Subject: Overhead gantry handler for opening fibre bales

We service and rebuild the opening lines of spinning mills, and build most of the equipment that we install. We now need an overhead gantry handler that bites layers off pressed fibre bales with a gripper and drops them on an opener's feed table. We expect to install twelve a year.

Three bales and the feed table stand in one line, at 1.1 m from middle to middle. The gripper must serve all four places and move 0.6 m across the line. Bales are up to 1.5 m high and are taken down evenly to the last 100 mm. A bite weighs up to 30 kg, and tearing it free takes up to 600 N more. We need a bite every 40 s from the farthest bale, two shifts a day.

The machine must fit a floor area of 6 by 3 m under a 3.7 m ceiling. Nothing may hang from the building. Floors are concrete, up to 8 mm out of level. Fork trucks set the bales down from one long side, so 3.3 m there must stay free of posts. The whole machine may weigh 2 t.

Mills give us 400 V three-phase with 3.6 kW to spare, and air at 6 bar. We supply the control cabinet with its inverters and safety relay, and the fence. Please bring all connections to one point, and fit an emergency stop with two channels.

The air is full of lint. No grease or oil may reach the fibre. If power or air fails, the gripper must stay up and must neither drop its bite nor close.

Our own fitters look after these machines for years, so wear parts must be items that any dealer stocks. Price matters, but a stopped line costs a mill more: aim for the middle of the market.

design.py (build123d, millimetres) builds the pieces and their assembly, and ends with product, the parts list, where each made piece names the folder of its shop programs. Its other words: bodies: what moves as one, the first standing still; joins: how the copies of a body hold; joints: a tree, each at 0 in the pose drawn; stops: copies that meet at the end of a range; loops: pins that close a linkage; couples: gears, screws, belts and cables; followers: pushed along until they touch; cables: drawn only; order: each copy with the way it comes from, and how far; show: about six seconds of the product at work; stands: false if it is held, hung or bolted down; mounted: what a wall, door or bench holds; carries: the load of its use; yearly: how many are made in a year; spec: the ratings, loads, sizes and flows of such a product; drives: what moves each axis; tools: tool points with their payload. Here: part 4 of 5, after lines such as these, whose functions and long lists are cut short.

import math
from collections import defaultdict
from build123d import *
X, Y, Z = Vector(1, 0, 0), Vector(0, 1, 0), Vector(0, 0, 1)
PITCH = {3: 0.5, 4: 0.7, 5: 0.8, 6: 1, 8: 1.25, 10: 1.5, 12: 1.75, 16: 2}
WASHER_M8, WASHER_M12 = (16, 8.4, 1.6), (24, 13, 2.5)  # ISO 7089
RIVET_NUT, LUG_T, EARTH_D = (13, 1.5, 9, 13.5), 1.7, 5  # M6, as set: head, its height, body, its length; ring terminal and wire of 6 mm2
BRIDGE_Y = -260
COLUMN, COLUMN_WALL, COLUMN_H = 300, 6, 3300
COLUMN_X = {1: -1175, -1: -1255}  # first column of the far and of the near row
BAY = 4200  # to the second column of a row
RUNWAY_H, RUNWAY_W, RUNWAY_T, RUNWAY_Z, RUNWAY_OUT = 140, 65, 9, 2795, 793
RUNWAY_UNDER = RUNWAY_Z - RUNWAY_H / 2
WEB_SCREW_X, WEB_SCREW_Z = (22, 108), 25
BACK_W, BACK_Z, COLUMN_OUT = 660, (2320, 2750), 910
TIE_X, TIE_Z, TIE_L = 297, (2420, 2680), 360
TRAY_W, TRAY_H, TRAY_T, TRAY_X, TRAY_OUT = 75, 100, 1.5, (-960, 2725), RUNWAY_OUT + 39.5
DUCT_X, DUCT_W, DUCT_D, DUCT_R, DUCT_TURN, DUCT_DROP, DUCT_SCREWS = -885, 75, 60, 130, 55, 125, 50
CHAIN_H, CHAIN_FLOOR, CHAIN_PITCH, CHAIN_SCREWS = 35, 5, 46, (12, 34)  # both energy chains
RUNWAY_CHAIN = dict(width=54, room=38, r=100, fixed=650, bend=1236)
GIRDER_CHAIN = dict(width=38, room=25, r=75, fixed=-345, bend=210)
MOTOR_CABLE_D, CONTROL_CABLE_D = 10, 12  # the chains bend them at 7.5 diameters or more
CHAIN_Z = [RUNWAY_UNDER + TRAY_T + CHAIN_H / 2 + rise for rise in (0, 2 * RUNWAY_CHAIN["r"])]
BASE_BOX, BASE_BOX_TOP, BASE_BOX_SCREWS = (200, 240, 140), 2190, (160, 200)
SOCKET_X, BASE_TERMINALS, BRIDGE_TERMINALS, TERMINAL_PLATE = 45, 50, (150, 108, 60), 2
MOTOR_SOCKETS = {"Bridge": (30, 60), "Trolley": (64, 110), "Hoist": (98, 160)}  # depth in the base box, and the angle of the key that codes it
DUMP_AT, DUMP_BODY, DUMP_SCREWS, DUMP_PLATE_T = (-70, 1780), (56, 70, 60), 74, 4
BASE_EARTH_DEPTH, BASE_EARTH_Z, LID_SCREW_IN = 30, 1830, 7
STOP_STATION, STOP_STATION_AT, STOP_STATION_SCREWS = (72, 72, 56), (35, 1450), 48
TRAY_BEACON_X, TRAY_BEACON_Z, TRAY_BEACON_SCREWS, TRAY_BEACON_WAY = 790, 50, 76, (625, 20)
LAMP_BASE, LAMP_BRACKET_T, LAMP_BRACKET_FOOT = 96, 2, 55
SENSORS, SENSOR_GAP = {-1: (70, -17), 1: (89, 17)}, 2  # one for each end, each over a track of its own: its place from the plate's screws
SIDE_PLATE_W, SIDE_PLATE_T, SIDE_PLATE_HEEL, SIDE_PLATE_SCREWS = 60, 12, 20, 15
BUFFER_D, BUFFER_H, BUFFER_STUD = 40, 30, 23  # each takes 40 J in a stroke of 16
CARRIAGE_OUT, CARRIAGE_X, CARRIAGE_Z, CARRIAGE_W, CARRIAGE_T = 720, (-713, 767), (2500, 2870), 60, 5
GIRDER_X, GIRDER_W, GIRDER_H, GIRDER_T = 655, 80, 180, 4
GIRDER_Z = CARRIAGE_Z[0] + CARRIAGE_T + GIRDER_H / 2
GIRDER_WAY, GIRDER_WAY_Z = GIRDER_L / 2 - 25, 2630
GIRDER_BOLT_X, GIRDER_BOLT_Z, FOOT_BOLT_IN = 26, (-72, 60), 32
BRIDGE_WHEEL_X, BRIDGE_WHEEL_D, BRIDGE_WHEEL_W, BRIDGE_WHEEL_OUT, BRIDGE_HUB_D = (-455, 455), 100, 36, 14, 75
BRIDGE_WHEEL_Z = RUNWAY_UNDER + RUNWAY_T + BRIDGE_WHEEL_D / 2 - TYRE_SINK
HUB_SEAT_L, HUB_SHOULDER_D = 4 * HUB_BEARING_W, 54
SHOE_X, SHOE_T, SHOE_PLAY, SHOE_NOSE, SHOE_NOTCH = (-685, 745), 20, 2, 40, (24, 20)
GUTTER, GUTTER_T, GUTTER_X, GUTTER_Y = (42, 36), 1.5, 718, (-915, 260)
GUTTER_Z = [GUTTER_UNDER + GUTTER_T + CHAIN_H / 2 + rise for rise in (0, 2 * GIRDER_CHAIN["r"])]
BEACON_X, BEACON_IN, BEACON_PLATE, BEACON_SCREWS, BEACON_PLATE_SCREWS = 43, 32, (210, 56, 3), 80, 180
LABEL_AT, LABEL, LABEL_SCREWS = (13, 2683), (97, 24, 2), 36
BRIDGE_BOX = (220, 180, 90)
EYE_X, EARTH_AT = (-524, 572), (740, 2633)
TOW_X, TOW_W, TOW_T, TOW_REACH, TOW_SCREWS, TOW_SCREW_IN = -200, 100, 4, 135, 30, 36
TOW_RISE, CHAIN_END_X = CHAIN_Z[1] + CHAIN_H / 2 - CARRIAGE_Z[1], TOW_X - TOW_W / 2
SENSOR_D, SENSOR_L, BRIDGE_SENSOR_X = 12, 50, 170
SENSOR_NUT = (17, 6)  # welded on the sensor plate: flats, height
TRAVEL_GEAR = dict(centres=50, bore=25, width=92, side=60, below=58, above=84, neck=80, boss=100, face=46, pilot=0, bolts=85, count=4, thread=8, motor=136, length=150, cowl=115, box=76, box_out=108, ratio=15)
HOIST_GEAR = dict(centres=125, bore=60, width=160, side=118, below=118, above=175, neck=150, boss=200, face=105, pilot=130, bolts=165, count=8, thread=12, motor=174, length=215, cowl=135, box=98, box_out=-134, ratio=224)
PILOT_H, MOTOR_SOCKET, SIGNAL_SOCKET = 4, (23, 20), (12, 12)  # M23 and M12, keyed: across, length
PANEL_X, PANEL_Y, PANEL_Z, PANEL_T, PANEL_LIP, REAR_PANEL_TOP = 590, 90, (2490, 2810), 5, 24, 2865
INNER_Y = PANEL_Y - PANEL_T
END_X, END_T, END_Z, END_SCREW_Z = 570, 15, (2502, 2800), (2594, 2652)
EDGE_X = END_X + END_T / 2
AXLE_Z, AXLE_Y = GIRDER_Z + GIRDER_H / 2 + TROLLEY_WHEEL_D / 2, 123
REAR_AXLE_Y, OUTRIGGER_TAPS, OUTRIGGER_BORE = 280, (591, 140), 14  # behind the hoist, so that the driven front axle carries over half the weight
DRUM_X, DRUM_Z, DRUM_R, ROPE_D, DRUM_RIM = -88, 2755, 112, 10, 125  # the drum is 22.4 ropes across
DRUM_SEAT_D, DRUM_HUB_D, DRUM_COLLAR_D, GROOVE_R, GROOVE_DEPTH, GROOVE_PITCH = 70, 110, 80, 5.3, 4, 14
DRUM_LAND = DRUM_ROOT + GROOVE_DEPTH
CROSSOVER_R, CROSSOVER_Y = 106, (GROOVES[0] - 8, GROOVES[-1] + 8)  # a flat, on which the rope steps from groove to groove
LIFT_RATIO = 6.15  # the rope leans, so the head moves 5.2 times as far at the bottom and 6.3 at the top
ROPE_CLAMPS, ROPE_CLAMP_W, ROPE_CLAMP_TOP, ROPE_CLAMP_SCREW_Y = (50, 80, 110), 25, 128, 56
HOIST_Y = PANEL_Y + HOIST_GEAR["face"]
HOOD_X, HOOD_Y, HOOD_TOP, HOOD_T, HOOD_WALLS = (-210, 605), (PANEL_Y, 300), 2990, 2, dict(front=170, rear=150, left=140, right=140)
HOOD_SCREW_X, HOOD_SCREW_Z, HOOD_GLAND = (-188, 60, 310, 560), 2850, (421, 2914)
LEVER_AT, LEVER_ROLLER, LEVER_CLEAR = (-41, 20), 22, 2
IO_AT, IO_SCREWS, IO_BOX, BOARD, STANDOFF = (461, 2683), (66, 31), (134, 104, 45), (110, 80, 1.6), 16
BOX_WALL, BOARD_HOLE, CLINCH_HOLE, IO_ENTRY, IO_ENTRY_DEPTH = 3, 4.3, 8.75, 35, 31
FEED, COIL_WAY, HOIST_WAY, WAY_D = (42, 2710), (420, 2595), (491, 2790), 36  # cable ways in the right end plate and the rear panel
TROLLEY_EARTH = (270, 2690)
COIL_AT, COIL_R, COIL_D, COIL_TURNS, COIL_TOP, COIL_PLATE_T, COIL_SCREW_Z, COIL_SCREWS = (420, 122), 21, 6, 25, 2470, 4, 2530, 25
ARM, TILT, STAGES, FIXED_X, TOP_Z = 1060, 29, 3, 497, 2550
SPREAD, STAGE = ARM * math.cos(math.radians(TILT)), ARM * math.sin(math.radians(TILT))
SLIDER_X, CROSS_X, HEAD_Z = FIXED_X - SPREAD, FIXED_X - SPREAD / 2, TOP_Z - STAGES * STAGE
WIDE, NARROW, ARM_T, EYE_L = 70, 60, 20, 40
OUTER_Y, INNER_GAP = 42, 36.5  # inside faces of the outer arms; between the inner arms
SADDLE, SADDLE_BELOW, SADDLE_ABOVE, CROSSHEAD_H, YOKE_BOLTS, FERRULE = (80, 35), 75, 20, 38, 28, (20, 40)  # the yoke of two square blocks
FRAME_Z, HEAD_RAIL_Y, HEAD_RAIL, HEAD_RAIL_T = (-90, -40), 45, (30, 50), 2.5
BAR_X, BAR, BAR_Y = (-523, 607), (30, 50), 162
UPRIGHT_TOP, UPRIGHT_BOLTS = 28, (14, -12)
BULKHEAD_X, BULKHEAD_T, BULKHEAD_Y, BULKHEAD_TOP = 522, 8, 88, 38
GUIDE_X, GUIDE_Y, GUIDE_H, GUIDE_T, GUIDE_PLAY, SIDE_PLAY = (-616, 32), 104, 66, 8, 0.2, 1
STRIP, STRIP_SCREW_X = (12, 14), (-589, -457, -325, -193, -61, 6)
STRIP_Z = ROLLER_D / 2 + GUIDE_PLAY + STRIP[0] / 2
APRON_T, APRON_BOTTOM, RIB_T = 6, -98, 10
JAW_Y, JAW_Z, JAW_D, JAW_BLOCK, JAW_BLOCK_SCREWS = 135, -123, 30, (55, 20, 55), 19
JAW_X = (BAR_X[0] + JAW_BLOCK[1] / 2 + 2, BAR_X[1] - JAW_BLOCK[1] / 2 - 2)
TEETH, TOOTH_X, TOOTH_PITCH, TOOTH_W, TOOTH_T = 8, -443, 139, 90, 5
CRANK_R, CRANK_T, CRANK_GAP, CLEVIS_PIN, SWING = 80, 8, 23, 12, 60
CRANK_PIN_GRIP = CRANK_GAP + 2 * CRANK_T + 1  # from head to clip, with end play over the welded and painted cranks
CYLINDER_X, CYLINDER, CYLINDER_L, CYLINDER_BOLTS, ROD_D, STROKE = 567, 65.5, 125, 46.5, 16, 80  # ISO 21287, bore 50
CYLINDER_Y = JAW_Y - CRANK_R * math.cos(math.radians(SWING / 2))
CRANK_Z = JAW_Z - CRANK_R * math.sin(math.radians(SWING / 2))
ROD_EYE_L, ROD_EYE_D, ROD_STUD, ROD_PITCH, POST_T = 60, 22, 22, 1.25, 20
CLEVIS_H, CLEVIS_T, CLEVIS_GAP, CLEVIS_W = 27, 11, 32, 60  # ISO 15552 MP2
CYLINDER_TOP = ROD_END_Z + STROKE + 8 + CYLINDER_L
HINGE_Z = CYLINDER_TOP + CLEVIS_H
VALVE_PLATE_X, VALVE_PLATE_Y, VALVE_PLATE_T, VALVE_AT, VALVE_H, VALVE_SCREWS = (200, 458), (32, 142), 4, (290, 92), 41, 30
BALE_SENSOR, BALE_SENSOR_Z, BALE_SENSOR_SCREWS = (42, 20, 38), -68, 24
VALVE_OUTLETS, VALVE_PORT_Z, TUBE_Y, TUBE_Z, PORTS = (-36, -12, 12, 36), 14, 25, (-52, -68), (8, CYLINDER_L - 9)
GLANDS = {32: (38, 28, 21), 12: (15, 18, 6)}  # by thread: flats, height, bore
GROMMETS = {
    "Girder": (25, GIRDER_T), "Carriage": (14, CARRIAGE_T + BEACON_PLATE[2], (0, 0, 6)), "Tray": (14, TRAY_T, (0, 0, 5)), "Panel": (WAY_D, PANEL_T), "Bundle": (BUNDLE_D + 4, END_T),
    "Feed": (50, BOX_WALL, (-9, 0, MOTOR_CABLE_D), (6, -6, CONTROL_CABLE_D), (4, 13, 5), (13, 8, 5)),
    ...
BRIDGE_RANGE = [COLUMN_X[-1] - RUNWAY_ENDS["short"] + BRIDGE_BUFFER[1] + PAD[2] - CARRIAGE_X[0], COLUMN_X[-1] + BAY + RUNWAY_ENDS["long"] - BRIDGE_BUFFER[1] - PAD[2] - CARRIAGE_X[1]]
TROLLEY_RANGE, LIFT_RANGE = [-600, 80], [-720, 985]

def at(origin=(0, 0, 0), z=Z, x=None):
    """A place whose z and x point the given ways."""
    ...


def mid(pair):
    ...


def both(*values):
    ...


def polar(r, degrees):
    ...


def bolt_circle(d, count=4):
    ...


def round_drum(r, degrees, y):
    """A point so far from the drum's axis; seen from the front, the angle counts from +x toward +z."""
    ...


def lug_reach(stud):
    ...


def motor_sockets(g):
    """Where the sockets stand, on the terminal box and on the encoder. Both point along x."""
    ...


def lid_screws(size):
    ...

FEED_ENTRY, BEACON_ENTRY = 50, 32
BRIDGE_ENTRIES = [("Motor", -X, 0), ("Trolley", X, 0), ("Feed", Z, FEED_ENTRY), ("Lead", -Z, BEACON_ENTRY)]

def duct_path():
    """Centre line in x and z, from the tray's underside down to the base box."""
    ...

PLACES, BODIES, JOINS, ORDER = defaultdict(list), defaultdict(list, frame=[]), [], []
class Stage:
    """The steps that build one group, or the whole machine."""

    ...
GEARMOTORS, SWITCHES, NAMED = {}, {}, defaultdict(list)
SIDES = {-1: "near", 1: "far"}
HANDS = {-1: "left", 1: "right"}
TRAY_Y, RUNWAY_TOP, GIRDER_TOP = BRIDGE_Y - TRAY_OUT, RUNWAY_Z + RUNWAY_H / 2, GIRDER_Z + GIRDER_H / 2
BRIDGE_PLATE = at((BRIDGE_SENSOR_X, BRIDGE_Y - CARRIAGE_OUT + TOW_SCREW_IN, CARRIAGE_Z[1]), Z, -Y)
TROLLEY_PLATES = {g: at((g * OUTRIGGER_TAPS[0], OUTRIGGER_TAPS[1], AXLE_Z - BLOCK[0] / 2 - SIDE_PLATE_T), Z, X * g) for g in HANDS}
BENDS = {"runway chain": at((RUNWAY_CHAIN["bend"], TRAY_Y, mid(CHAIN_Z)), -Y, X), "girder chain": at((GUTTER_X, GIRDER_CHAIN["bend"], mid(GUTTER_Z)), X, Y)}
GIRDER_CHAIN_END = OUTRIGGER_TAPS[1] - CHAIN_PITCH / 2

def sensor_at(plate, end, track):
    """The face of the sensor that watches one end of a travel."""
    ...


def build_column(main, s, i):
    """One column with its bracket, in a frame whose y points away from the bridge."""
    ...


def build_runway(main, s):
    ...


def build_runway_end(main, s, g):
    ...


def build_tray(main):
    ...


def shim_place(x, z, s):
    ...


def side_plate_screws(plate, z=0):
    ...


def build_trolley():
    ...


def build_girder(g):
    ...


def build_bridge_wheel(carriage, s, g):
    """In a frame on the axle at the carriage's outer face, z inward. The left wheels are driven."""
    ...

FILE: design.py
def build_carriage(s):
    carriage, face, under = Stage(f"{SIDES[s]} carriage", "bridge"), BRIDGE_Y + s * CARRIAGE_OUT, CARRIAGE_Z[0]
    web = carriage.put(f"{SIDES[s].capitalize()} carriage", at((0, face, 0)))
    for g, x in zip(HANDS, CARRIAGE_X):
        NAMED["pads", g] += carriage.put("Buffer pad", at((x, face - s * CARRIAGE_T / 2, RUNWAY_Z), X * g), way=X * g, to=web)
    for g in HANDS:
        build_bridge_wheel(carriage, s, g)
        carriage.put("Guide shoe", at((SHOE_X[g > 0], face, RUNWAY_Z), X * s, Y * s), way=Y * s)
    notches = [Vector(x, face + s * SHOE_NOTCH[1], RUNWAY_Z + z) for x in SHOE_X for z in both(WEB_SCREW_Z)]
    carriage.screw("Washer M8", notches, Y * s, travel=70)
    carriage.bolt("Socket screw M8x35", [p + Y * s * WASHER_M8[2] for p in notches], Y * s, WASHER_M8[2] + SHOE_NOTCH[1] + CARRIAGE_T, travel=80)
    if s < 0:
        x, z = LABEL_AT
        box = carriage.put("Bridge box", at((x, face + CARRIAGE_T, z), Y), way=Y)
        carriage.entries(box, BRIDGE_BOX, BRIDGE_ENTRIES, Vector(x, face + CARRIAGE_T + BRIDGE_BOX[2] / 2, z))
        carriage.put("Rating plate", at((x, face, z), -Y), way=-Y)
        carriage.put("Bridge terminals", at((x, face + CARRIAGE_T + BOX_WALL, z), Y), way=Y)
        carriage.screw("Button screw M6x20", [(x + dx, face - LABEL[2], z) for dx in both(LABEL_SCREWS / 2)], -Y)
        carriage.screw("Nut M6", [(x + dx, face + CARRIAGE_T + BOX_WALL + TERMINAL_PLATE, z) for dx in both(LABEL_SCREWS / 2)], Y, travel=80)
        carriage.lid("Bridge box lid", BRIDGE_BOX, at((x, face + CARRIAGE_T, z), Y))
        carriage.sensor_plate("bridge sensor plate", BRIDGE_PLATE, Z)
        carriage.bolt("Button screw M6x25", side_plate_screws(BRIDGE_PLATE, SIDE_PLATE_T), Z, SIDE_PLATE_T + CARRIAGE_T)
        carriage.sensors(BRIDGE_PLATE, RUNWAY_TOP)
        carriage.put("Earth lug M10", at((EARTH_AT[0], face + CARRIAGE_T, EARTH_AT[1]), Y, Z), way=Y, travel=20)
        carriage.bolt("Hex bolt M10x16", [(EARTH_AT[0], face, EARTH_AT[1])], -Y, CARRIAGE_T + LUG_T)
        carriage.screw("Eye screw", [(x, face + FOOT_BOLT_IN, under) for x in EYE_X], -Z)
        carriage.screw("Nut M8", [(x, face + FOOT_BOLT_IN, under + CARRIAGE_T) for x in EYE_X], Z)
        lamp = Vector(BEACON_X, face + BEACON_IN, under - BEACON_PLATE[2])
        carriage.put("Beacon plate", at(lamp), way=-Z)
        carriage.screw("Button screw M5x8", [lamp + X * x for x in both(BEACON_PLATE_SCREWS / 2)], -Z)
        carriage.grommets("Carriage", [lamp], Z)
        carriage.put("Beacon base", at(lamp, -Z), way=-Z)
        carriage.screw("Button screw M5x12", [lamp + Vector(x, 0, -4) for x in both(BEACON_SCREWS / 2)], -Z, travel=130)
        carriage.put("Beacon dome", at(lamp - Z * 26, -Z), way=-Z, travel=130)
    return carriage


def build_bridge():
    bridge = Stage("bridge", "bridge")
    bridge.fit(build_trolley())
    for g in HANDS:
        bridge.fit(build_girder(g), X * g, 300)
    tow, plate = Stage("trolley tow", "trolley"), TROLLEY_PLATES[1]
    tow.put("Tow plate", plate)
    tow.put("Girder chain bracket", at((GUTTER_X, GIRDER_CHAIN_END, plate.position.Z), -Z, Y), way=-Z)
    tow.screw("Button screw M6x16", [(GUTTER_X, GIRDER_CHAIN_END + y, plate.position.Z + SIDE_PLATE_T) for y in CHAIN_SCREWS], Z)
    bridge.fit(tow, X, 200)
    bridge.screw("Button screw M6x25", side_plate_screws(plate), -Z, "trolley")
    for s in SIDES:
        face = BRIDGE_Y + s * CARRIAGE_OUT
        bridge.fit(build_carriage(s), Y * s, 250)
        bridge.screw("Hex bolt M10x20", [(x - GIRDER_BOLT_X, face, GIRDER_Z + z) for x in both(GIRDER_X) for z in GIRDER_BOLT_Z], Y * s)
        bridge.screw("Hex bolt M8x16", [(x + dx, face - s * FOOT_BOLT_IN, CARRIAGE_Z[0]) for x in both(GIRDER_X) for dx in both(GIRDER_BOLT_X - 4)], -Z)
    return bridge


HEAD = at((0, 0, HEAD_Z))


def build_head_frame():
    frame, middle = Stage("head frame", "head", HEAD), mid(FRAME_Z)
    left = frame.put("Sensor bar", at((BAR_X[0], 0, middle)))
    rails = frame.put("Head rail", *[at((0, y, middle)) for y in both(HEAD_RAIL_Y)], to=left)
    bulkhead = frame.put("Bulkhead", at((BULKHEAD_X, 0, 0), X), way=X, to=rails)
    spine = frame.put("Spine", at(), to=bulkhead)
    frame.put("End bar", at((BAR_X[1], 0, middle)), to=spine)
    frame.put("Cylinder post", at((CYLINDER_X, 0, 0), X), to=spine)
    frame.put("Valve plate", at((0, 0, FRAME_Z[1])), to=rails[1:])
    for s, rail in zip(SIDES, rails):
        outside = s * (GUIDE_Y + GUIDE_T)
        frame.put("Pivot lug", at((FIXED_X, s * (OUTER_Y + ARM_T / 2), 0), -Y), to=[rail])
        rib = frame.put("Apron rib", at((GUIDE_X[1] - RIB_T, 0, 0), X * s, Y * s), to=[rail])
        apron = frame.put("Apron", at((0, outside + APRON_T * (s < 0), 0), -Y), way=Y * s, to=rib + left)
        frame.put("Guide plate", at((0, outside + GUIDE_T * (s < 0), 0), -Y), to=apron)
        frame.put("Upright", at((BAR_X[0], s * (BAR_Y - BAR[1] / 2), 0)), to=left)
    return frame


def build_jaw(s):
    """In a frame on the jaw's axis, parallel to the head's."""
    name, axis = f"{SIDES[s]} jaw", HEAD * at((0, s * JAW_Y, JAW_Z))
    jaw = Stage(name, name, axis)
    tube = jaw.put("Jaw tube", at())
    for g, x in zip(HANDS, JAW_X):
        jaw.put("Journal", at((x - g * 50, 0, 0), X * g), way=X * g, to=tube)
    jaw.put("Jaw stop", at((GUIDE_X[1] - 7, 0, 0), X * -s, Y * -s), way=X, to=tube)  # at the apron's rib, clear of the teeth
    jaw.put("Crank", at((CYLINDER_X - (CRANK_GAP + CRANK_T) / 2, 0, 0), X * -s, Y * -s), way=X, to=tube)
    jaw.put("Crank", at((CYLINDER_X + (CRANK_GAP + CRANK_T) / 2, 0, 0), X * -s, Y * -s), way=X, to=tube)
    jaw.put("Tooth", *[at((TOOTH_X + i * TOOTH_PITCH, 0, -JAW_D / 2), Z, X * -s) for i in range(TEETH)], way=-Z, to=tube)
    for g, x in zip(HANDS, BAR_X):
        bearing = Stage(f"{name} {HANDS[g]} block", "head", axis)
        piece = bearing.put("Jaw block", at((x, 0, 0), Z, X * g))
        bearing.put("Jaw bush", at((x - g * JAW_BLOCK[1] / 2, 0, 0), X * -g), way=X * -g, travel=30, to=piece, by="press")
        jaw.fit(bearing, X * g, 40)
    return jaw


def build_cylinder(s):
    name, rod_body = f"{SIDES[s]} cylinder", f"{SIDES[s]} piston rod"
    cylinder = Stage(name, name, HEAD * at((CYLINDER_X, s * CYLINDER_Y, 0)))
    NAMED[name] = cylinder.unit([("Cylinder body", name), ("Cylinder rod", rod_body)], at((0, 0, CYLINDER_TOP), -Z), Z, 100)
    cylinder.put("Cylinder clevis", at((0, 0, CYLINDER_TOP)))
    cylinder.screw("Socket screw M8x20", [(x, y, CYLINDER_TOP + CLEVIS_T) for x in both(CYLINDER_BOLTS / 2) for y in both(CYLINDER_BOLTS / 2)], Z)

    cylinder.put("Rod eye", at((0, 0, CRANK_Z - 14)), way=-Z, travel=30, body=rod_body)
    cylinder.screw("Air fitting", [(CYLINDER / 2, 0, CYLINDER_TOP - z) for z in PORTS], X)
    return cylinder


def build_head():
    head = Stage("head", "head", HEAD)
    head.fit(build_head_frame())
    for s in SIDES:
        head.put("Guide strip", *[at((0, s * GUIDE_Y, z), Y * -s) for z in both(STRIP_Z)], way=Y * -s, travel=30)
        head.screw("Button screw M5x16", [(x, s * (GUIDE_Y + GUIDE_T), z) for x in STRIP_SCREW_X for z in both(STRIP_Z)], Y * s)
        for piece, on_top in (("Washer M8", 0), ("Washer M8", WASHER_M8[2]), ("Hex bolt M8x60", 2 * WASHER_M8[2])):  # two washers keep the tips out of the rollers' way
            head.screw(piece, [(BAR_X[0], s * (BAR_Y + on_top), z) for z in UPRIGHT_BOLTS], Y * s)
        head.fit(build_cylinder(s), Y * s, 160)
        head.put("Clevis spacer", *[at((CYLINDER_X + g * POST_T / 2, s * CYLINDER_Y, HINGE_Z), X * g) for g in HANDS], travel=40)
        head.fit(build_jaw(s), -Z)
        head.screw("Socket screw M6x65", [(x, s * JAW_Y + y, FRAME_Z[0] - JAW_BLOCK[2]) for x in BAR_X for y in both(JAW_BLOCK_SCREWS)], -Z)
        for piece, z, grip, body in (("Hinge pin", HINGE_Z, CLEVIS_W, f"{SIDES[s]} cylinder"), ("Crank pin", CRANK_Z, CRANK_PIN_GRIP, f"{SIDES[s]} jaw")):
            head.screw(piece, [(CYLINDER_X + grip / 2, s * CYLINDER_Y, z)], X, body, grip + 10)
            head.put("Pin clip", at((CYLINDER_X - grip / 2, s * CYLINDER_Y, z), -X, -Z if z > 0 else Z), way=Z if z > 0 else -Z, travel=20, body=body)
    face, top = BAR_X[0] - BAR[0] / 2, FRAME_Z[1] + VALVE_PLATE_T
    head.put("Bale sensor", at((face, 0, BALE_SENSOR_Z), -X, Z), way=-X)
    head.screw("Socket screw M4x50", [(face - BALE_SENSOR[0], 0, BALE_SENSOR_Z + z) for z in both(BALE_SENSOR_SCREWS / 2)], -X)
    head.put("Valve", at((*VALVE_AT, top)))
    head.screw("Socket screw M4x45", [(VALVE_AT[0] + x, VALVE_AT[1], top + VALVE_H) for x in both(VALVE_SCREWS)], Z)
    head.bulkhead((COIL_AT[0] - COIL_R, COIL_AT[1], top), Z, VALVE_PLATE_T)
    head.gland(12, (COIL_AT[0] + COIL_R, COIL_AT[1], top), Z, VALVE_PLATE_T)
    return head


def build_machine():
    main = Stage(None, "frame")
    for s in SIDES:
        for i in (0, 1):
            build_column(main, s, i)
        build_runway(main, s)
        build_runway_end(main, s, -1)
    build_tray(main)
    main.fit(build_bridge(), X, BAY)
    for s in SIDES:
        build_runway_end(main, s, 1)
    tow = Vector(TOW_X, BRIDGE_Y - CARRIAGE_OUT, CARRIAGE_Z[1])
    main.put("Chain bracket", at((RUNWAY_CHAIN["fixed"], TRAY_Y, RUNWAY_UNDER + TRAY_T)), travel=130)
    main.screw("Button screw M6x8", [(RUNWAY_CHAIN["fixed"] + x, TRAY_Y, RUNWAY_UNDER) for x in CHAIN_SCREWS], -Z)
    main.put("Runway chain", BENDS["runway chain"], travel=130, body="runway chain")
    main.put("Tow arm", at(tow), body="bridge")
    main.bolt("Hex bolt M8x16", [tow + Vector(x, TOW_SCREW_IN, TOW_T) for x in both(TOW_SCREWS)], Z, TOW_T + CARRIAGE_T, "bridge")
    main.put("Chain bracket", at((CHAIN_END_X, TRAY_Y, tow.Z + TOW_RISE), -Z), way=-Z, travel=30, body="bridge")
    main.screw("Button screw M6x10", [(CHAIN_END_X + x, TRAY_Y, tow.Z + TOW_RISE + TOW_T) for x in CHAIN_SCREWS], Z, "bridge")
    main.fit(build_head())
    ORDER[-1] = {"put": ["@head"], "path": [[220, 0, 0], [0, 0, -400]]}
    main.put("Shim ring", *[shim_place(FIXED_X, HEAD_Z, s) for s in SIDES], travel=60, body="head")
    main.put("Head pin", at((FIXED_X, -OUTER_Y - ARM_T, HEAD_Z), Y), way=-Y, travel=140, body="head")
    for s in SIDES:
        main.shaft_end((FIXED_X, s * (OUTER_Y + ARM_T), HEAD_Z), Y * s, "head")


build_machine()


def point(p):
    return [round(v, 3) for v in Vector(p)]


def thread(male, d, start, end, pitch=None):
    return {"male": male, "d": d, "pitch": pitch or PITCH[d], "from": point(start), "to": point(end)}


def made(name, material, finish):
    return {"folder": name.lower().replace(" ", "_"), "material": material, "finish": finish}


def bought(name, material, finish, grams, **more):
    return {"bought": name, "material": material, "finish": finish, "grams": grams, **more}


def fastener(name):
    """"Hex bolt M10x20" and the like, by its standard."""
    kind, _, size = name.rpartition(" ")
    standard = {"Hex bolt": "ISO4017", "Socket screw": "ISO4762", "Button screw": "ISO7380", "Nut": "ISO4032"}[kind]
    return {"bought": f"{standard} {size}", "finish": "zinc steel"}


def gearmotor_pieces(size, name, g, grams):
    holes_in = [thread(False, g["thread"], (x, y, z), (x, y, z - math.copysign(20, z))) for x, y in bolt_circle(g["bolts"], g["count"]) for z in (g["face"], -g["width"] / 2)]
    parts = {"gear case": ("cast iron", "#1d2022 paint") if g["pilot"] else ("aluminium", "aluminium"), "worm wheel": ("phosphor bronze", "bronze"), "rotor": ("steel C45", "steel"), "motor housing": ("aluminium", "#1d2022 paint"),
             "stator": ("electrical steel and copper", "copper"), "brake": ("mild steel", "zinc steel"), "encoder": ("aluminium", "aluminium"), "cowl": ("mild steel", "#1d2022 paint")}
    pieces = {f"{size} {part}": bought(name, *look, mass) for (part, look), mass in zip(parts.items(), grams)}
    pieces[f"{size} gear case"]["threads"] = holes_in
    return pieces


def box_pieces(piece, size, grams, lid_grams):
    name = "junction box {} x {} x {} with a gasket in its screwed lid".format(*size)
    inserts = [thread(False, 4, (x, y, size[2]), (x, y, size[2] - 12)) for x, y in lid_screws(size)]
    return {piece: bought(name, "PC", "light grey plastic", grams, threads=inserts), piece + " lid": bought(name, "PC", "light grey plastic", lid_grams)}


CYLINDER_NAME = "compact air cylinder 50 x 80, outside thread M12 x 1.25, 1057 N pull at 6 bar"
SWITCH_NAME = "roller lever limit switch, trips at 12 degrees, NC contact with positive opening, 24 V 3 A, M12 socket"
CHAIN_NAME = "energy chain of {} links, {room} x 25 inside, radius {r}"
BEACON_NAME, TRAY_BEACON_NAME, STOP_NAME = "flashing beacon 24 V 5 W, amber, 105 x 170", "signal lamp 24 V 3 W, amber, on a wall base", "emergency stop station, 2 NC contacts, 24 V 3 A"
LINED = "mild steel strip with sintered bronze and PTFE lining"
BOUGHT = {
    **gearmotor_pieces("Travel", "worm gearbox size 50, 15:1, with IEC 71 brake motor 400 V 0.37 kW 1370 rpm, 2 N m brake, absolute multi-turn CANopen encoder", TRAVEL_GEAR, (2200, 1000, 1900, 1500, 2700, 1000, 200, 350)),
    **gearmotor_pieces("Hoist", "helical-worm gearbox size 125, 224:1, with IEC 90L brake motor 400 V 1.5 kW 1420 rpm, 16 N m brake, absolute multi-turn CANopen encoder", HOIST_GEAR, (30000, 13000, 8500, 3500, 7000, 3100, 200, 600)),
    **{f"{kind} {ring} ring": bought(name, "bearing steel 100Cr6", "bright steel", mass) for kind, name, grams in (
        ("Bearing", "deep groove ball bearing 6005-2RS C3, 25 x 47 x 12", (52, 28)),
        ("Hub bearing", "deep groove ball bearing 6305-2RS, 25 x 62 x 17, static rating 11.6 kN", (165, 70)),
        ("Drum bearing", "sealed spherical roller bearing 22206, 30 x 62 x 25, static rating 60 kN", (260, 80)),
    ) for ring, mass in zip(("outer", "inner"), grams)},
    "Roller": {"bought": "BEARING 6203"},
    **{f"{kind} {part}": bought(f"press-on tyre {size}, 92 Shore A on a steel band, {load} kg", *look, mass) for kind, size, load, grams in (
        ("Bridge", "100 x 36, bore 75", 300, (115, 205)), ("Trolley", "125 x 36, bore 100", 350, (145, 275)),
    ) for (part, *look), mass in zip((("tyre", "polyurethane rubber", "black rubber"), ("tyre band", "mild steel", "blackened steel")), grams)},
    "Shim ring": bought("shim ring DIN 988 25 x 35 x 2", "spring steel", "bright steel", 7.4),
    "Pivot bush": bought("flanged composite bush 25 x 28 x 21.5, flange 35", LINED, "tin-plated steel", 24),
    "Jaw bush": bought("flanged composite bush 20 x 23 x 21.5, flange 30", LINED, "tin-plated steel", 20),
    "Saddle bush": bought("wrapped composite bush 25 x 28 x 25", LINED, "tin-plated steel", 23),
    **{f"Key {size}": bought(f"parallel key DIN 6885 A {size}", "steel C45", "bright steel", grams) for size, grams in (("8x7x20", 8), ("8x7x32", 13), ("8x7x40", 17), ("20x12x110", 199), ("18x11x140", 211))},
    "Large washer": bought("large or penny washer ISO7093 M10, 30 x 2.5, zinc steel", "mild steel", "zinc steel", 12),
    **{f"Washer M{d}": {"bought": f"ISO7089 M{d}", "finish": "zinc steel"} for d in (8, 12)},
    "Tie rod": {"bought": f"ROD M16x{TIE_L}", "finish": "zinc steel"},
    "Clinch nut": {"bought": "CLINCH M6"},
    "Weld nut": bought("hexagon weld nut DIN 929 M8, unplated", "mild steel", "steel", 6, threads=[thread(False, 8, (0, 0, 0), (0, 0, 6.5))]),
    "Jack nut": bought("hexagon weld nut DIN 929 M16, unplated", "mild steel", "steel", 30, threads=[thread(False, 16, (0, 0, 0), (0, 0, 13))]),
    "Rivet nut": bought("rivet nut M6 as set in a 4 mm wall", "mild steel", "zinc steel", 4.7, threads=[thread(False, 6, (0, 0, -7), (0, 0, -RIVET_NUT[3]))]),
    "Sensor nut": bought("hexagon nut M12 x 1, 6 high, unplated", "mild steel", "steel", 6.5, threads=[thread(False, SENSOR_D, (0, 0, 0), (0, 0, SENSOR_NUT[1]), 1)]),
    **{f"Earth lug M{d}": bought(f"bare ring terminal 6 mm2, M{d}", "copper, tinned", "tin", d / 3) for d in (6, 10)},
    "Standoff": bought("hexagon standoff M4 x 16, tapped through", "brass", "brass", 4, threads=[thread(False, 4, (0, 0, 0), (0, 0, STANDOFF))]),

    "Hinge pin": bought("clevis pin 12 x 64, grooved", "steel C45", "zinc steel", 60),
    "Crank pin": bought("clevis pin 12 x 44, grooved", "steel C45", "zinc steel", 43),
    "Pin clip": {"bought": "DIN6799 9"},
    "Eye screw": bought("long eye screw M8", "mild steel", "zinc steel", 50, threads=[thread(True, 8, (0, 0, 0), (0, 0, -12))]),
    "Buffer": bought("rubber buffer 40 x 30, stud M8 x 23, 40 J", "rubber NR on a steel plate", "black rubber", 70, threads=[thread(True, 8, (0, 0, 0), (0, 0, -BUFFER_STUD))]),
    "Bridge buffer": bought("rubber buffer 63 x 50, stud M10 x 23, 160 J", "rubber NR on a steel plate", "black rubber", 260, threads=[thread(True, 10, (0, 0, 0), (0, 0, -BUFFER_STUD))]),
    "Rope ferrule": bought("button stop 20 x 40, swaged on a compacted wire rope of 10 mm, made without grease, that breaks at 87 kN", "steel", "zinc steel", 110),
    "Sensor": bought("inductive proximity switch M12, 24 V 10 mA, PNP, flush, 4 mm, keyed socket", "brass", "nickel", 30, threads=[thread(True, SENSOR_D, (0, 0, 0), (0, 0, SENSOR_L), 1)]),
    "Lock nut": bought("thin lock nut M12 x 1", "brass", "nickel", 4, threads=[thread(False, SENSOR_D, (0, 0, 0), (0, 0, 4), 1)]),
    "Bale sensor": bought("photoelectric distance switch, 24 V 25 mA, PNP, 50 to 500 mm", "PA6", "#d2491c plastic", 45),
    "Limit switch": bought(SWITCH_NAME, "zinc", "grey paint", 180),
    "Limit switch lever": bought(SWITCH_NAME, "steel", "zinc steel", 40),
    "Cable duct": bought("galvanised cable trunking 75 x 60 with two 55 degree bends and a flange", "galvanised steel", "galvanised steel", 2300),
    **box_pieces("Base box", BASE_BOX, 700, 180),
    **box_pieces("Bridge box", BRIDGE_BOX, 480, 160),
    **box_pieces("Board box", IO_BOX, 110, 50),
    **{piece: bought(f"end bracket with strain relief for an energy chain of {chain['room']} x 25 inside", "PA6-GF30", "black plastic", 40,
                     threads=[thread(False, 6, (x, 0, 0), (x, 0, CHAIN_FLOOR)) for x in CHAIN_SCREWS]) for piece, chain in (("Chain bracket", RUNWAY_CHAIN), ("Girder chain bracket", GIRDER_CHAIN))},
    "Runway chain": bought(CHAIN_NAME.format(50, **RUNWAY_CHAIN), "PA6-GF30", "black plastic", 250),
    "Girder chain": bought(CHAIN_NAME.format(17, **GIRDER_CHAIN), "PA6-GF30", "black plastic", 160),
    "Base terminals": bought("rail terminal blocks 2.5 mm2, 500 V 24 A, in two rows, with 6 mm2 earth terminals and screen clamps", "PA6", "grey plastic", 900),
    "Bridge terminals": bought("36 double-deck rail terminal blocks 2.5 mm2, 500 V 24 A, in two rows, with 6 mm2 earth terminals and screen clamps", "PA6", "grey plastic", 800),
    **{f"{kind} grommet": bought(f"{'membrane grommet with strain relief' if cables else 'grommet'} for a hole of {hole} in {sheet} mm sheet", "rubber EPDM", "black rubber", round(hole / 5))
       for kind, (hole, sheet, *cables) in GROMMETS.items()},
    "Cable bush": bought("flanged cable bush for a hole of 25", "PA6", "black plastic", 2),
    "Control socket": bought("keyed circular signal socket M32, 32 poles, screened, 50 V 5 A", "zinc", "nickel", 120, threads=[thread(True, 32, (0, 0, 0), (0, 0, -12), 1.5)]),
    **{f"{motor} socket": bought(f"keyed circular motor socket M25, 8 poles, screened, 630 V 20 A, coded at {key} degrees", "zinc", "nickel", 80, threads=[thread(True, 25, (0, 0, 0), (0, 0, -12), 1.5)])
       for motor, (_, key) in MOTOR_SOCKETS.items()},
    "Socket nut": bought("lock nut M25 x 1.5", "brass", "nickel", 12, threads=[thread(False, 25, (0, 0, 0), (0, 0, 5), 1.5)]),
    "Dump valve": bought("two-channel safety exhaust valve 3/2, G1/4, 24 V 2 x 2 W, with soft start and silencer", "aluminium", "grey paint", 700),
    **{f"Gland M{d}": bought(f"cable gland M{d} x 1.5", "PA6", "black plastic", d * d // 36, threads=[thread(True, d, (0, 0, 0), (0, 0, -9), 1.5)]) for d in GLANDS},
    **{f"Gland nut M{d}": bought(f"lock nut M{d} x 1.5", "PA6", "black plastic", d // 8, threads=[thread(False, d, (0, 0, 0), (0, 0, 5), 1.5)]) for d in GLANDS},
    "Stop station": bought(STOP_NAME, "PC", "yellow plastic", 160),
    "Stop button": bought(STOP_NAME, "PC", "red plastic", 20),
    "Beacon base": bought(BEACON_NAME, "PC", "light grey plastic", 250),
    "Beacon dome": bought(BEACON_NAME, "PC", "#e8590c plastic", 130),
    "Tray beacon base": bought(TRAY_BEACON_NAME, "PC", "light grey plastic", 160, threads=[thread(False, 6, (x, 0, 0), (x, 0, 14)) for x in both(TRAY_BEACON_SCREWS / 2)]),
    "Tray beacon dome": bought(TRAY_BEACON_NAME, "PC", "#f06a1c plastic", 40),
    "Bulkhead fitting": bought("bulkhead fitting M12 for a 6 mm line", "brass", "nickel", 20, threads=[thread(True, 12, (0, 0, 0), (0, 0, -16), 1)]),
    "Valve": bought("pneumatic solenoid valve 5/3, centre vented, G1/4, 24 V 2 x 3 W, with piloted check valves that a button frees, flow controls, silencers and two outlets a side", "aluminium", "grey paint", 480),
    "Cylinder body": bought(CYLINDER_NAME, "aluminium", "aluminium", 790, threads=[thread(False, 8, (x, y, 0), (x, y, 16)) for x in both(CYLINDER_BOLTS / 2) for y in both(CYLINDER_BOLTS / 2)]
                            + [thread(False, 9.73, (CYLINDER / 2, 0, z), (CYLINDER / 2 - 7, 0, z), 0.907) for z in PORTS]),
    "Cylinder rod": bought(CYLINDER_NAME, "stainless steel", "stainless steel", 260, threads=[thread(True, 12, (0, 0, CYLINDER_L + 8 + STROKE), (0, 0, CYLINDER_L + 8 + STROKE + ROD_STUD), ROD_PITCH)]),
    "Cylinder clevis": bought("rear clevis MP2 for a 50 mm cylinder", "aluminium", "aluminium", 150),
    "Air fitting": bought("push-in fitting G1/8 for 6 mm tube", "brass", "nickel", 10, threads=[thread(True, 9.73, (0, 0, 0), (0, 0, -6), 0.907)]),
    **{name: fastener(name) for name in PLACES if name.startswith(("Hex bolt", "Socket screw", "Button screw", "Nut"))},
}
MADE = {name: made(name, material, finish) for material, finish, names in (
    ("mild steel S235", "#b3a68c paint", ("Column", "Stop column", "Supply column", "Column foot", "Column cap", "Cleat")),
    ("mild steel S235", "#26363a paint", ("Bracket back", "Bracket face", "Bracket gusset", "Clamp bar", "Runway ledge", "Flag", "Near carriage", "Far carriage", "Buffer pad", "Left girder", "Right girder", "Girder plug", "Trolley stop", "Left end plate", "Right end plate", "Pivot lug", "Guide plate")),
    ("structural steel S355", "#26363a paint", ("Runway", "Runway cap", "Pivot block", "Top inner arm", "Top outer arm", "Inner tube", "Outer tube", "Inner eye", "Outer eye", "Inner sleeve", "Outer sleeve", "Arm tie")),
    ("mild steel S235", "#565b5e paint", ("Tray strap", "Rating plate")),
    ("galvanised steel DX51D", "galvanised steel", ("Runway tray", "Lamp bracket", "Girder tray", "Girder tray end", "Tray coupler")),
    ("structural steel S355", "blackened steel", ("Wheel housing", "Axle block", "Outrigger", "Front housing", "Lift stop")),
    ("steel C45", "bright steel", ("Outer spacer", "Inner spacer", "Outer hub spacer", "Inner hub spacer", "Roller spacer", "Bridge wheel", "Drive axle", "Idle axle", "Cross shaft", "Stub axle", "Gear spacer", "Drum spacer", "Head pin", "Upper roller axle", "Lower roller axle")),
    ("mild steel S235", "#1d2022 paint", ("Torque arm", "Coil bracket", "Jaw block")),
    ("steel C45", "blackened steel", ("Drum", "Rope guard", "Short post", "Long post", "Guide rail", "Trolley wheel", "Guide strip")),
    ("acetal (POM)", "black plastic", ("Guide shoe", "Clevis spacer")),
    ("mild steel S235", "zinc steel", ("Tray hanger", "Loop bracket", "Beacon plate", "Tow arm", "Tow plate", "Sensor plate", "Gauge shim", "Shaft tube", "Limit cam", "Switch bracket", "Lower switch arm", "Slack switch arm")),
    ("mild steel S235", "#4fae4f paint", ("Front panel", "Rear panel", "Head rail", "End bar", "Sensor bar", "Upright", "Bulkhead", "Spine", "Cylinder post", "Apron", "Apron rib")),
    ("alloy steel 42CrMo4", "bright steel", ("Drum shaft", "Scissor pin")),
    ("steel DC01", "#1d2022 paint", ("Hood",)),
    ("FR4", "green", ("Distribution board",)),
    ("steel C45", "zinc steel", ("Pin cap", "Shaft cap", "Yoke spacer", "Rod eye")),
    ("structural steel S355", "#4fae4f paint", ("Hook", "Rope saddle", "Jaw tube", "Crank", "Jaw stop")),
    ("structural steel S355", "zinc steel", ("Rope crosshead", "Rope clamp")),
    ("mild steel S235", "grey paint", ("Valve plate",)),
    ("structural steel S355", "bright steel", ("Journal",)),
    ("stainless steel 304", "stainless steel", ("Tooth",)),
) for name in names}


def joint(name, kind, on, moves, origin, axis, travel=None, **more):
    return {"name": name, "type": kind, "on": on, "moves": moves, "at": point(origin), "axis": point(axis), **({"range": travel} if travel else {}), **more}


def hinge(body, on, origin, axis, travel=None, **more):
    return joint(body, "hinge", on, body, origin, axis, travel, **more)


def pivot(x, level):
    """A point on the scissor's middle plane, so many stages down."""
    return [x, 0, TOP_Z - level * STAGE]


JOINTS = [
    joint("bridge", "slide", "frame", "bridge", (0, BRIDGE_Y, RUNWAY_Z), X, BRIDGE_RANGE),
    joint("trolley", "slide", "bridge", "trolley", (0, 0, GIRDER_Z), Y, TROLLEY_RANGE),
    joint("lift", "slide", "trolley", "head", pivot(FIXED_X, STAGES), Z, LIFT_RANGE),
    *[hinge(f"{SIDES[s]} jaw", "head", (0, s * JAW_Y, HEAD_Z + JAW_Z), X * -s, [0, SWING]) for s in SIDES],
    *[hinge(f"{SIDES[s]} {HANDS[g]} wheel", "bridge", (BRIDGE_WHEEL_X[g > 0], BRIDGE_Y + s * (CARRIAGE_OUT - CARRIAGE_T - HUB_SEAT_L / 2), BRIDGE_WHEEL_Z), Y) for s in SIDES for g in HANDS],
    hinge("cross shaft", "trolley", (EDGE_X, -AXLE_Y, AXLE_Z), X),
    *[hinge(f"{HANDS[g]} rear wheel", "trolley", (g * EDGE_X, REAR_AXLE_Y, AXLE_Z), X) for g in HANDS],
    hinge("drum", "trolley", (DRUM_X, 0, DRUM_Z), Y),
    *[hinge(m["body"], m["on"], (m["place"] * Pos(m["gear"]["neck"], m["gear"]["centres"], 0)).position, m["place"].x_axis.direction) for m in GEARMOTORS.values()],
    *[hinge(lever, "trolley", (place * Pos(LEVER_AT[0], 0, LEVER_AT[1])).position, place.y_axis.direction, [0, 25], **({"holds_by": "load"} if lever.startswith("slack") else {})) for lever, place in SWITCHES.items()],
    *[joint(chain, "slide", base, chain, BENDS[chain].position, BENDS[chain].x_axis.direction, [end / 2 for end in travel], lifts_off=True)
      for chain, base, travel in (("runway chain", "frame", BRIDGE_RANGE), ("girder chain", "bridge", TROLLEY_RANGE))],
    hinge("outer arms 1", "trolley", pivot(FIXED_X, 0), Y),
    hinge("inner arms 1", "outer arms 1", pivot(CROSS_X, 0.5), Y),
    *[hinge(f"outer arms {k + 1}", f"inner arms {k}", pivot(FIXED_X, k), Y) for k in (1, 2)],
    *[hinge(f"inner arms {k + 1}", f"outer arms {k}", pivot(SLIDER_X, k), Y) for k in (1, 2)],
    hinge("rope yoke", "outer arms 1", pivot(CROSS_X, 0.5), Y),
    *[hinge(f"{SIDES[s]} cylinder", "head", (CYLINDER_X, s * CYLINDER_Y, HEAD_Z + HINGE_Z), X) for s in SIDES],
    *[joint(f"{SIDES[s]} piston rod", "slide", f"{SIDES[s]} cylinder", f"{SIDES[s]} piston rod", (CYLINDER_X, s * CYLINDER_Y, HEAD_Z + CYLINDER_TOP - CYLINDER_L), Z, [0, STROKE]) for s in SIDES],
]
LOOPS = [
    {"between": ["trolley", "inner arms 1"], "type": "slot", "at": pivot(SLIDER_X, 0), "axis": point(Y), "along": point(X)},
    *[{"between": [f"outer arms {k + 1}", f"inner arms {k + 1}"], "at": pivot(CROSS_X, k + 0.5), "axis": point(Y)} for k in (1, 2)],
    {"between": ["head", "inner arms 3"], "at": pivot(FIXED_X, STAGES), "axis": point(Y)},
    {"between": ["head", "outer arms 3"], "type": "slot", "at": pivot(SLIDER_X, STAGES), "axis": point(Y), "along": point(X)},
    *[{"between": [f"{SIDES[s]} jaw", f"{SIDES[s]} piston rod"], "at": [CYLINDER_X, s * CYLINDER_Y, HEAD_Z + CRANK_Z], "axis": point(X)} for s in SIDES],
]
COUPLES = [
    *[{"follows": f"{SIDES[s]} {HANDS[g]} wheel", "drive": "bridge", "between": [*NAMED[f"{SIDES[s]} {HANDS[g]} wheel"], runway], "friction": True} for s, runway in zip(SIDES, NAMED["runways"]) for g in HANDS],
    *[{"follows": axle, "drive": "trolley", "between": [NAMED[axle][-1], NAMED["girders"][not axle.startswith("left")]], "friction": True} for axle in ("cross shaft", "left rear wheel", "right rear wheel")],
    # The rope ends on the top crossing, not on the head
    {"follows": "drum", "drive": "lift", "ratio": -math.degrees(1 / (LIFT_RATIO * DRUM_R)), "cable": True},
    # The yoke swings freely into line with the rope, 10 degrees each way
    {"follows": "rope yoke", "drive": "drum", "ratio": 0.11, "cable": True},
    *[{"follows": chain, "drive": axis, "ratio": 0.5, "cable": True} for chain, axis in (("runway chain", "bridge"), ("girder chain", "trolley"))],
    *[{"follows": m["body"], "drive": output, "ratio": m["gear"]["ratio"], "between": [m["rotor"], m["wheel"]], "unit": True} for output, m in GEARMOTORS.items()],
]


# The clips and ties that hold the fixed runs to the steel are left out

BLACK, GREY, BLUE, EARTH = "black rubber", "#5c6164 plastic", "#27418f plastic", "#9db82f plastic"
PLATE_Z = HEAD_Z + FRAME_Z[1] + VALVE_PLATE_T
BASE_AT = Vector(COLUMN_X[-1], TRAY_Y, BASE_BOX_TOP - BASE_BOX[1] / 2)
BOX_AT = Vector(LABEL_AT[0], BRIDGE_Y - CARRIAGE_OUT + CARRIAGE_T + BRIDGE_BOX[2] / 2, LABEL_AT[1])


def on(body, *points):
    return [(body, Vector(p)) for p in points]


def beside(way, offset):
    """The way of one strand of a bundle; offset: where it lies from the middle at the start."""
    offset = Vector(offset)
    strand = [(way[0][0], way[0][1] + offset)]
    for (_, a), (body, b), (_, c) in zip(way, way[1:], way[2:]):
        before, after = (b - a).normalized(), (c - b).normalized()
        mitre = offset.dot(after) / (1 + before.dot(after))
        strand.append((body, b + offset - before * mitre))
        offset -= (before + after) * mitre
    return strand + [(way[-1][0], way[-1][1] + offset)]


def rounded(d, way):
    """Straight from corner to corner, with bends of 3.2 diameters unless a corner brings its own radius."""
    runs = [(b[1] - a[1]).normalized() for a, b in zip(way, way[1:])]
    through = [[way[0][0], point(way[0][1]), point(runs[0])]]
    for (body, corner, *radius), before, after in zip(way[1:], runs, runs[1:]):
        reach = max(max(3.2 * d, 0, *radius) * math.tan(math.radians(before.get_angle(after) / 2)), 2)
        through += [[body, point(corner - before * reach), point(before)], [body, point(corner + after * reach), point(after)]]
    return through + [[way[-1][0], point(way[-1][1]), point(runs[-1])]]


def cable(d, finish, way):
    return {"d": d, "finish": finish, "through": rounded(d, way)}


def through_wall(kind):
    """Where the cables lie in a grommet of the bridge box."""
    return [Vector(FEED_ENTRY + u, v, 0) if kind == "Feed" else Vector(0, u, v) for u, v, _ in GROMMETS[kind][2:]]


def spot(place, *local):
    return (place * Pos(*local)).position


def rope():
    """From its tail under the clamps, through the dead turns and the live one, down to the yoke."""
    flat = math.degrees(math.acos(CROSSOVER_R / DRUM_LAND))

    def at_angle(angle):
        turn, rest = divmod(angle - 180 + flat, 360)
        return round_drum(DRUM_R, angle, GROOVE_PITCH * (turn + min(1, rest / (2 * flat))))
    angles = [a for a in range(3 * 360 + ROPE_CLAMPS[-1] + 10, 119, -20) if a % 360 != 180] + [45, 25, 2]
    wrap = [["drum" if angle > 90 else "trolley", point(at_angle(angle)), point((at_angle(angle - 1) - at_angle(angle + 1)).normalized())] for angle in angles]
    end = (CROSS_X, 0, TOP_Z - STAGE / 2 + SADDLE_ABOVE + FERRULE[1] + CROSSHEAD_H)
    return {"d": ROPE_D, "finish": "blackened steel", "through": [*wrap, ["rope yoke", point(end), point(-Z)]]}


def coiled(side, above, below):
    """One of the two lines that are wound into each other. Its turns are shared out over the scissor's levels, so that it stretches with them."""
    (x, y), tail, steps = COIL_AT, 54, 6 * COIL_TURNS
    pitch, turns = (COIL_TOP - PLATE_Z - 2 * tail) / COIL_TURNS, []
    for i in range(1, steps):
        body = ("trolley", "inner arms 1", "inner arms 2", "head")[round(STAGES * i / steps)]
        place = Vector(x, y, COIL_TOP - tail - pitch * i / 6) + Vector(polar(side * COIL_R, -60 * i))
        turns.append([body, point(place), point(Vector(*polar(side * 2 * math.pi * COIL_R, -60 * i - 90), -pitch).normalized())])
    way, x = COIL_WAY[0] + side * 7, x + side * COIL_R
    down = on("trolley", (way, FEED[0], COIL_WAY[1]), (way, y, COIL_WAY[1]), (x, y, COIL_SCREW_Z), (x, y, COIL_TOP - 18))
    return {"d": COIL_D, "finish": BLUE, "through": rounded(COIL_D, above + down) + turns + rounded(COIL_D, on("head", (x, y, PLATE_Z + 18), (x, y, PLATE_Z - 45)) + below)}


def round_bend(body, chain, across, inward):
    """A strand's way through the bend of an energy chain; across and inward give its place in the links."""
    r = chain["r"] - inward
    return [(body, spot(BENDS[body], *polar(r / math.cos(math.radians(22.5)), 45 * i - 67.5), across), r - 1) for i in range(4)]


def chain_runs(body, chain, fixed, towed):
    lower, upper = (on(body, spot(BENDS[body], 0, y)) for y in both(chain["r"]))
    return [cable(CHAIN_H, "black plastic", fixed + lower), cable(CHAIN_H, "black plastic", towed + upper)]


def to_trolley(across, inward):
    """From the near carriage over the right girder, along its tray, through the chain and the trolley's end plate. Each sign picks a side of the chain."""
    (lower, upper), y, x, z = GUTTER_Z, BOX_AT.Y - 5, 5.5 * across, 5.5 * inward
    tray = on("bridge", (GUTTER_X, GIRDER_CHAIN["fixed"], lower), (GUTTER_X, GUTTER_Y[0] + 20, lower), (GUTTER_X + 12, y, FEED[1]), (GIRDER_X - 100, y, FEED[1]), (BOX_AT.X + 340, y, BOX_AT.Z))
    end = on("trolley", (GUTTER_X, GIRDER_CHAIN_END + CHAIN_PITCH, upper), (GUTTER_X, GIRDER_CHAIN_END - 20, upper), (GUTTER_X + 6, *FEED), (END_X - 45, *FEED))
    return beside(tray, (x, 0, z))[::-1] + round_bend("girder chain", GIRDER_CHAIN, x, z) + beside(end, (x, 0, -z))


def motor_ends(output):
    """The sockets of a gearmotor's terminal box and of its encoder, each after a point in front of it."""
    motor = GEARMOTORS[output]
    return [on(motor["on"], *[spot(motor["place"], socket + X * ahead) for ahead in (length + 45, length / 2)]) for socket, (_, length) in zip(motor_sockets(motor["gear"]), (MOTOR_SOCKET, SIGNAL_SOCKET))]


def runway_cables():
    """From the base box up the duct, through the energy chain and over the runway. The cables of hoist and trolley and the air hose go on unbroken."""
    high, (lower, upper) = RUNWAY_UNDER + 60, CHAIN_Z

    def up_the_duct(x, y, z):
        """Out of one row of terminals, in the duct at x and y from its middle, and into the tray as far as z."""
        row = BASE_AT + Vector(math.copysign(SOCKET_X, x) - x / 2, y, BASE_TERMINALS / 2)
        path = [p + Vector(DUCT_X, TRAY_Y, RUNWAY_UNDER) for p in duct_path()[::-1]]
        bends = [path[i] + (path[i + j] - path[i]).normalized() * 35 for i in (1, 2) for j in (-1, 1)]
        duct = on("frame", BASE_AT + Z * 90, *bends, (DUCT_X, TRAY_Y, z))
        return on("frame", row, row + Z * 18) + beside(duct, (x, y, 0))

    def to_bridge(across, inward, run, x):
        """across and inward: its place in the chain; run: how far inward from the middle of the bridge box it comes back, above it, as far as x."""
        y, z, turn = TRAY_Y - across, upper - inward, CHAIN_END_X - 72 - across
        return (on("frame", (DUCT_X + 300, y, lower + inward)) + round_bend("runway chain", RUNWAY_CHAIN, across, inward)
                + on("bridge", (turn, y, z), (turn, BOX_AT.Y + run, z), (BOX_AT.X + x, BOX_AT.Y + run, z)))

    def into_box(across, inward, run, entry):
        return to_bridge(across, inward, run, entry.X) + on("bridge", BOX_AT + entry + Z * 130, BOX_AT + entry + Z * BRIDGE_TERMINALS[1] / 2)

    power, control, *_ = through_wall("Feed")
    hoist_power, travel_power, past_hood = motor_ends("drum")[0], motor_ends("cross shaft")[0], HOOD_X[1] + 27
    hoist = on("trolley", (HOIST_WAY[0], FEED[0] - 10, HOIST_WAY[1]), (HOIST_WAY[0], HOIST_Y, HOIST_WAY[1]), (HOIST_WAY[0] - 70, HOIST_Y, DRUM_Z)) + hoist_power
    travel = on("trolley", (END_X - 45, FEED[0], REAR_PANEL_TOP + 5), (past_hood, FEED[0], REAR_PANEL_TOP + 22), (past_hood + 13, travel_power[0][1].Y + 15, REAR_PANEL_TOP + 22)) + travel_power
    lamp = Vector(TRAY_BEACON_X - LAMP_BASE / 2 - 16, TRAY_Y - TRAY_W / 2 - LAMP_BRACKET_T - 11, RUNWAY_UNDER + TRAY_BEACON_Z)
    hole = Vector(TRAY_BEACON_WAY[0], TRAY_Y - TRAY_W / 2, RUNWAY_UNDER + TRAY_BEACON_WAY[1])
    lamp_lead = up_the_duct(20, -7, high - 35) + on("frame", (DUCT_X + 80, hole.Y + 16, hole.Z), hole + Y * 16, hole - Y * 32, lamp + Vector(-65, -5, 10), lamp - X * 20, lamp)
    # Up the far column, behind its runway, overhead between the second pair of columns, and back in the tray
    far, side, behind, top = Vector(COLUMN_X[1], BRIDGE_Y + COLUMN_OUT), COLUMN / 2 + 6, BRIDGE_Y + RUNWAY_OUT + 6, COLUMN_H - 40
    station, cross = far + Vector(STOP_STATION_AT[0], -STOP_STATION[2] / 2, STOP_STATION_AT[1] + STOP_STATION[1] / 2 + 20), COLUMN_X[-1] + BAY - side
    stop_lead = on("frame", station, (station.X, station.Y, BACK_Z[0] - 15), far + Vector(side + 60, -28, BACK_Z[0] - 60), far + Vector(side, 60, BACK_Z[0] - 40), far + Vector(side, 60, RUNWAY_Z + 30),
                   (far.X + side + 200, behind, RUNWAY_Z + 30), (cross - 80, behind, RUNWAY_Z + 30), (cross, far.Y - 6, RUNWAY_Z + 140), (cross, far.Y - 6, top), (cross, TRAY_Y - 105, top),
                   (cross, TRAY_Y - 105, high), (TRAY_X[1] + 20, TRAY_Y - 105, high), (TRAY_X[1] + 20, TRAY_Y + 31.5, RUNWAY_UNDER + 6), (DUCT_X + 120, TRAY_Y + 31.5, RUNWAY_UNDER + 6))
    floor, wall = BASE_AT - Z * BASE_BOX[1] / 2, BRIDGE_Y - COLUMN_OUT
    outlet, coils = (spot(PLACES["Dump valve"][0], x, DUMP_BODY[1] / 2 + SIGNAL_SOCKET[1], DUMP_BODY[2] / 2) for x in both(-DUMP_BODY[0] / 4))
    hose = on("frame", outlet, outlet + Z * 25, floor - Z * 45, BASE_AT + Z * 40) + up_the_duct(14, 8, high - 15)[2:] + to_bridge(-8, 6, 50, 190) + to_trolley(1, 1)
    gland, lug = Vector(BASE_AT.X, wall + BASE_EARTH_DEPTH, BASE_AT.Z), Vector(BASE_AT.X, wall + 3, BASE_EARTH_Z + lug_reach(6))
    inlets = [(MOTOR_CABLE_D, BLACK, Vector(-SOCKET_X, wall + depth - TRAY_Y)) for depth, _ in MOTOR_SOCKETS.values()] + [(CONTROL_CABLE_D, GREY, X * SOCKET_X)]
    edge, port = VALVE_PLATE_Y[1] + 22, PLATE_Z + VALVE_PORT_Z
    return [
        *[cable(d, finish, on("frame", floor + inlet + Z * 12, BASE_AT + inlet - Z * BASE_TERMINALS / 2)) for d, finish, inlet in inlets],
        cable(MOTOR_CABLE_D, BLACK, up_the_duct(-21.5, 0, high + 35) + into_box(12, -5, 88, power)),
        cable(MOTOR_CABLE_D, BLACK, up_the_duct(-13, -5, high + 20) + to_bridge(0, -5, 76, 200) + to_trolley(1, -1) + travel),
        cable(MOTOR_CABLE_D, BLACK, up_the_duct(-13, 5, high + 20) + to_bridge(-12, -5, 64, 200) + to_trolley(-1, -1) + hoist),
        cable(CONTROL_CABLE_D, GREY, up_the_duct(14, -1, high - 10) + into_box(6, 6, 76, control)),
        cable(EARTH_D, EARTH, on("frame", gland - Vector(20, 0, BASE_TERMINALS / 2), gland - Vector(20, 0, 50), gland - Z * 85, gland - Z * 165, lug + Z * 22, lug)),
        cable(6, GREY, on("frame", coils, coils + Z * 25, gland + Vector(SOCKET_X, 0, -165), gland + Vector(SOCKET_X, 0, -BASE_TERMINALS / 2))),
        *chain_runs("runway chain", RUNWAY_CHAIN, on("frame", (RUNWAY_CHAIN["fixed"] + CHAIN_PITCH, TRAY_Y, lower)), on("bridge", (CHAIN_END_X + CHAIN_PITCH, TRAY_Y, upper))),
        cable(5, BLACK, lamp_lead),
        cable(7, GREY, stop_lead + up_the_duct(23.5, 2, high - 35)[::-1]),
        coiled(-1, hose, on("head", (VALVE_AT[0], edge, PLATE_Z - 45), (VALVE_AT[0], edge, port), (VALVE_AT[0], VALVE_AT[1] + 27, port))),
    ]


def sensor_lead(body, plate, end, track):
    """Up out of a sensor's socket."""
    socket = sensor_at(plate, end, track) + Z * (SENSOR_L + 10)
    return on(body, socket, socket + Z * (25 if body == "bridge" else 80))


def bridge_cables():
    near_power, near_encoder = motor_ends("near left wheel")
    far_power, far_encoder = motor_ends("far left wheel")
    out, end = BOX_AT - X * BRIDGE_TERMINALS[0] / 2, Z * BRIDGE_TERMINALS[1] / 2
    y0, y1, inside = BRIDGE_Y - GIRDER_WAY, BRIDGE_Y + GIRDER_WAY, -GIRDER_X - 8
    power, encoder, *far = through_wall("Motor")
    pair, earth = far[0] + Y * 4, BOX_AT + through_wall("Trolley")[1]
    lug = Vector(EARTH_AT[0], BRIDGE_Y - CARRIAGE_OUT + CARRIAGE_T + 3, EARTH_AT[1] + lug_reach(10))
    across = on("bridge", out + pair, out + pair - X * 100, *[(x, y, GIRDER_WAY_Z) for x, y in ((-260, y0), (inside, y0), (inside, y1), (-560, y1))])
    beacon, low, turn = Vector(BEACON_X, BRIDGE_Y - CARRIAGE_OUT + BEACON_IN, CARRIAGE_Z[0]), CARRIAGE_Z[0] + 45, near_encoder[0][1]
    leads = []
    for side, feed in zip(SENSORS, through_wall("Feed")[2:]):
        lead = sensor_lead("bridge", BRIDGE_PLATE, side, RUNWAY_TOP)
        top, entry = lead[1][1], BOX_AT + feed
        leads.append(cable(5, GREY, lead + on("bridge", (top.X, entry.Y + 30, top.Z), entry + Vector(0, 30, 160), entry + Z * 115, entry + end)))
    return leads + [
        cable(MOTOR_CABLE_D, BLACK, on("bridge", out + power, out + power - X * 85) + near_power),
        cable(6, BLACK, on("bridge", out + encoder, out + encoder - X * 80, turn + Vector(-75, -5, -110), turn - Z * 110) + near_encoder),
        cable(MOTOR_CABLE_D, BLACK, beside(across, far[0] - pair) + on("bridge", (far_power[0][1].X, y1, low)) + far_power),
        cable(6, BLACK, beside(across, far[1] - pair) + on("bridge", (far_encoder[0][1].X, y1, low)) + far_encoder),
        cable(6, BLACK, on("bridge", BOX_AT + X * BEACON_ENTRY - end, BOX_AT + Vector(BEACON_ENTRY, 0, -112), beacon + Z * 30, beacon - Z * 23)),
        cable(EARTH_D, EARTH, on("bridge", earth + X * BRIDGE_TERMINALS[0] / 2, earth + X * 300, (GIRDER_X - 100, lug.Y, GIRDER_TOP + 20), (lug.X, lug.Y, GIRDER_TOP + 20), lug)),
        *chain_runs("girder chain", GIRDER_CHAIN, on("bridge", (GUTTER_X, GIRDER_CHAIN["fixed"] + CHAIN_PITCH, GUTTER_Z[0])), on("trolley", (GUTTER_X, GIRDER_CHAIN_END + CHAIN_PITCH, GUTTER_Z[1]))),
    ]


def trolley_cables():
    (hoist_power, hoist_encoder), travel_encoder = motor_ends("drum"), motor_ends("cross shaft")[1]
    y, past_hood, over = IO_ENTRY_DEPTH - INNER_Y, HOOD_X[1] + 27, END_Z[1] + 48

    def entry(i, up, ahead, offset=(0, 0)):
        """From the board's plugs through one of its box's entries."""
        return on("trolley", *[(IO_AT[0] + i * IO_ENTRY + offset[0], y + offset[1], IO_AT[1] + up * z) for z in (BOARD[1] / 2 - 5, IO_BOX[1] / 2 + ahead)])

    def switch_lead(lever, ahead):
        return on("trolley", *[spot(SWITCHES[lever], 34 + SIGNAL_SOCKET[1] + x, 0, 15) for x in (ahead, 0)])
    gland, low, wall = Vector(HOOD_GLAND[0], PANEL_Y, HOOD_GLAND[1]), IO_AT[1] - IO_BOX[1] / 2 - 22, 11 - INNER_Y
    round_plate, port = COIL_AT[0] + 80, PLATE_Z + VALVE_PORT_Z
    control = BOX_AT + through_wall("Trolley")[0]
    earth, lug = hoist_power[1][1] - Vector(MOTOR_SOCKET[1] / 2, 30, 0), Vector(TROLLEY_EARTH[0], PANEL_Y + 3, TROLLEY_EARTH[1] + lug_reach(6))
    lower, slack, upper = (entry(-1, -1, 22, hole[:2]) for hole in GROMMETS["Switch"][2:])
    return [
        cable(10, GREY, on("bridge", control + X * BRIDGE_TERMINALS[0] / 2, control + X * 200) + to_trolley(-1, 1) + entry(1, 1, 70)[::-1]),
        cable(6, GREY, entry(-1, 1, 180, (-4, 0)) + on("trolley", gland - Y * 70, gland + Y * 35) + hoist_encoder),
        cable(6, GREY, entry(-1, 1, 115, (4, 0)) + on("trolley", (past_hood, y, over), (past_hood, travel_encoder[0][1].Y, over)) + travel_encoder),
        cable(5, BLACK, upper + on("trolley", (340, y, low), (150, y, PANEL_Z[1] - 15)) + switch_lead("switch lever", 50)),
        cable(5, BLACK, slack + on("trolley", (300, y, low)) + switch_lead("slack switch lever", 35)),
        cable(5, BLACK, lower + on("trolley", (300, wall + 7, low), (-140, wall + 7, low)) + switch_lead("lower switch lever", 24)),
        cable(EARTH_D, EARTH, on("trolley", earth, earth + X * 35, (lug.X, lug.Y, earth.Z), lug)),
        *[cable(6, GREY, entry(0, -1, 22, (4 * side, 0)) + on("trolley", (300, wall - 2, low + 3 * side), (-450, wall - 2, low + 3 * side), (30 - END_X, 4 * side - 40, over - 18))
                + sensor_lead("trolley", TROLLEY_PLATES[-1], side, GIRDER_TOP)[::-1]) for side in SENSORS],
        coiled(1, entry(1, -1, 22) + on("trolley", (COIL_WAY[0] + 7, 0, low)), on("head", (round_plate, COIL_AT[1], PLATE_Z - 45), (round_plate, VALVE_AT[1], port), (VALVE_AT[0] + 82 + SIGNAL_SOCKET[1], VALVE_AT[1], port))),
    ]
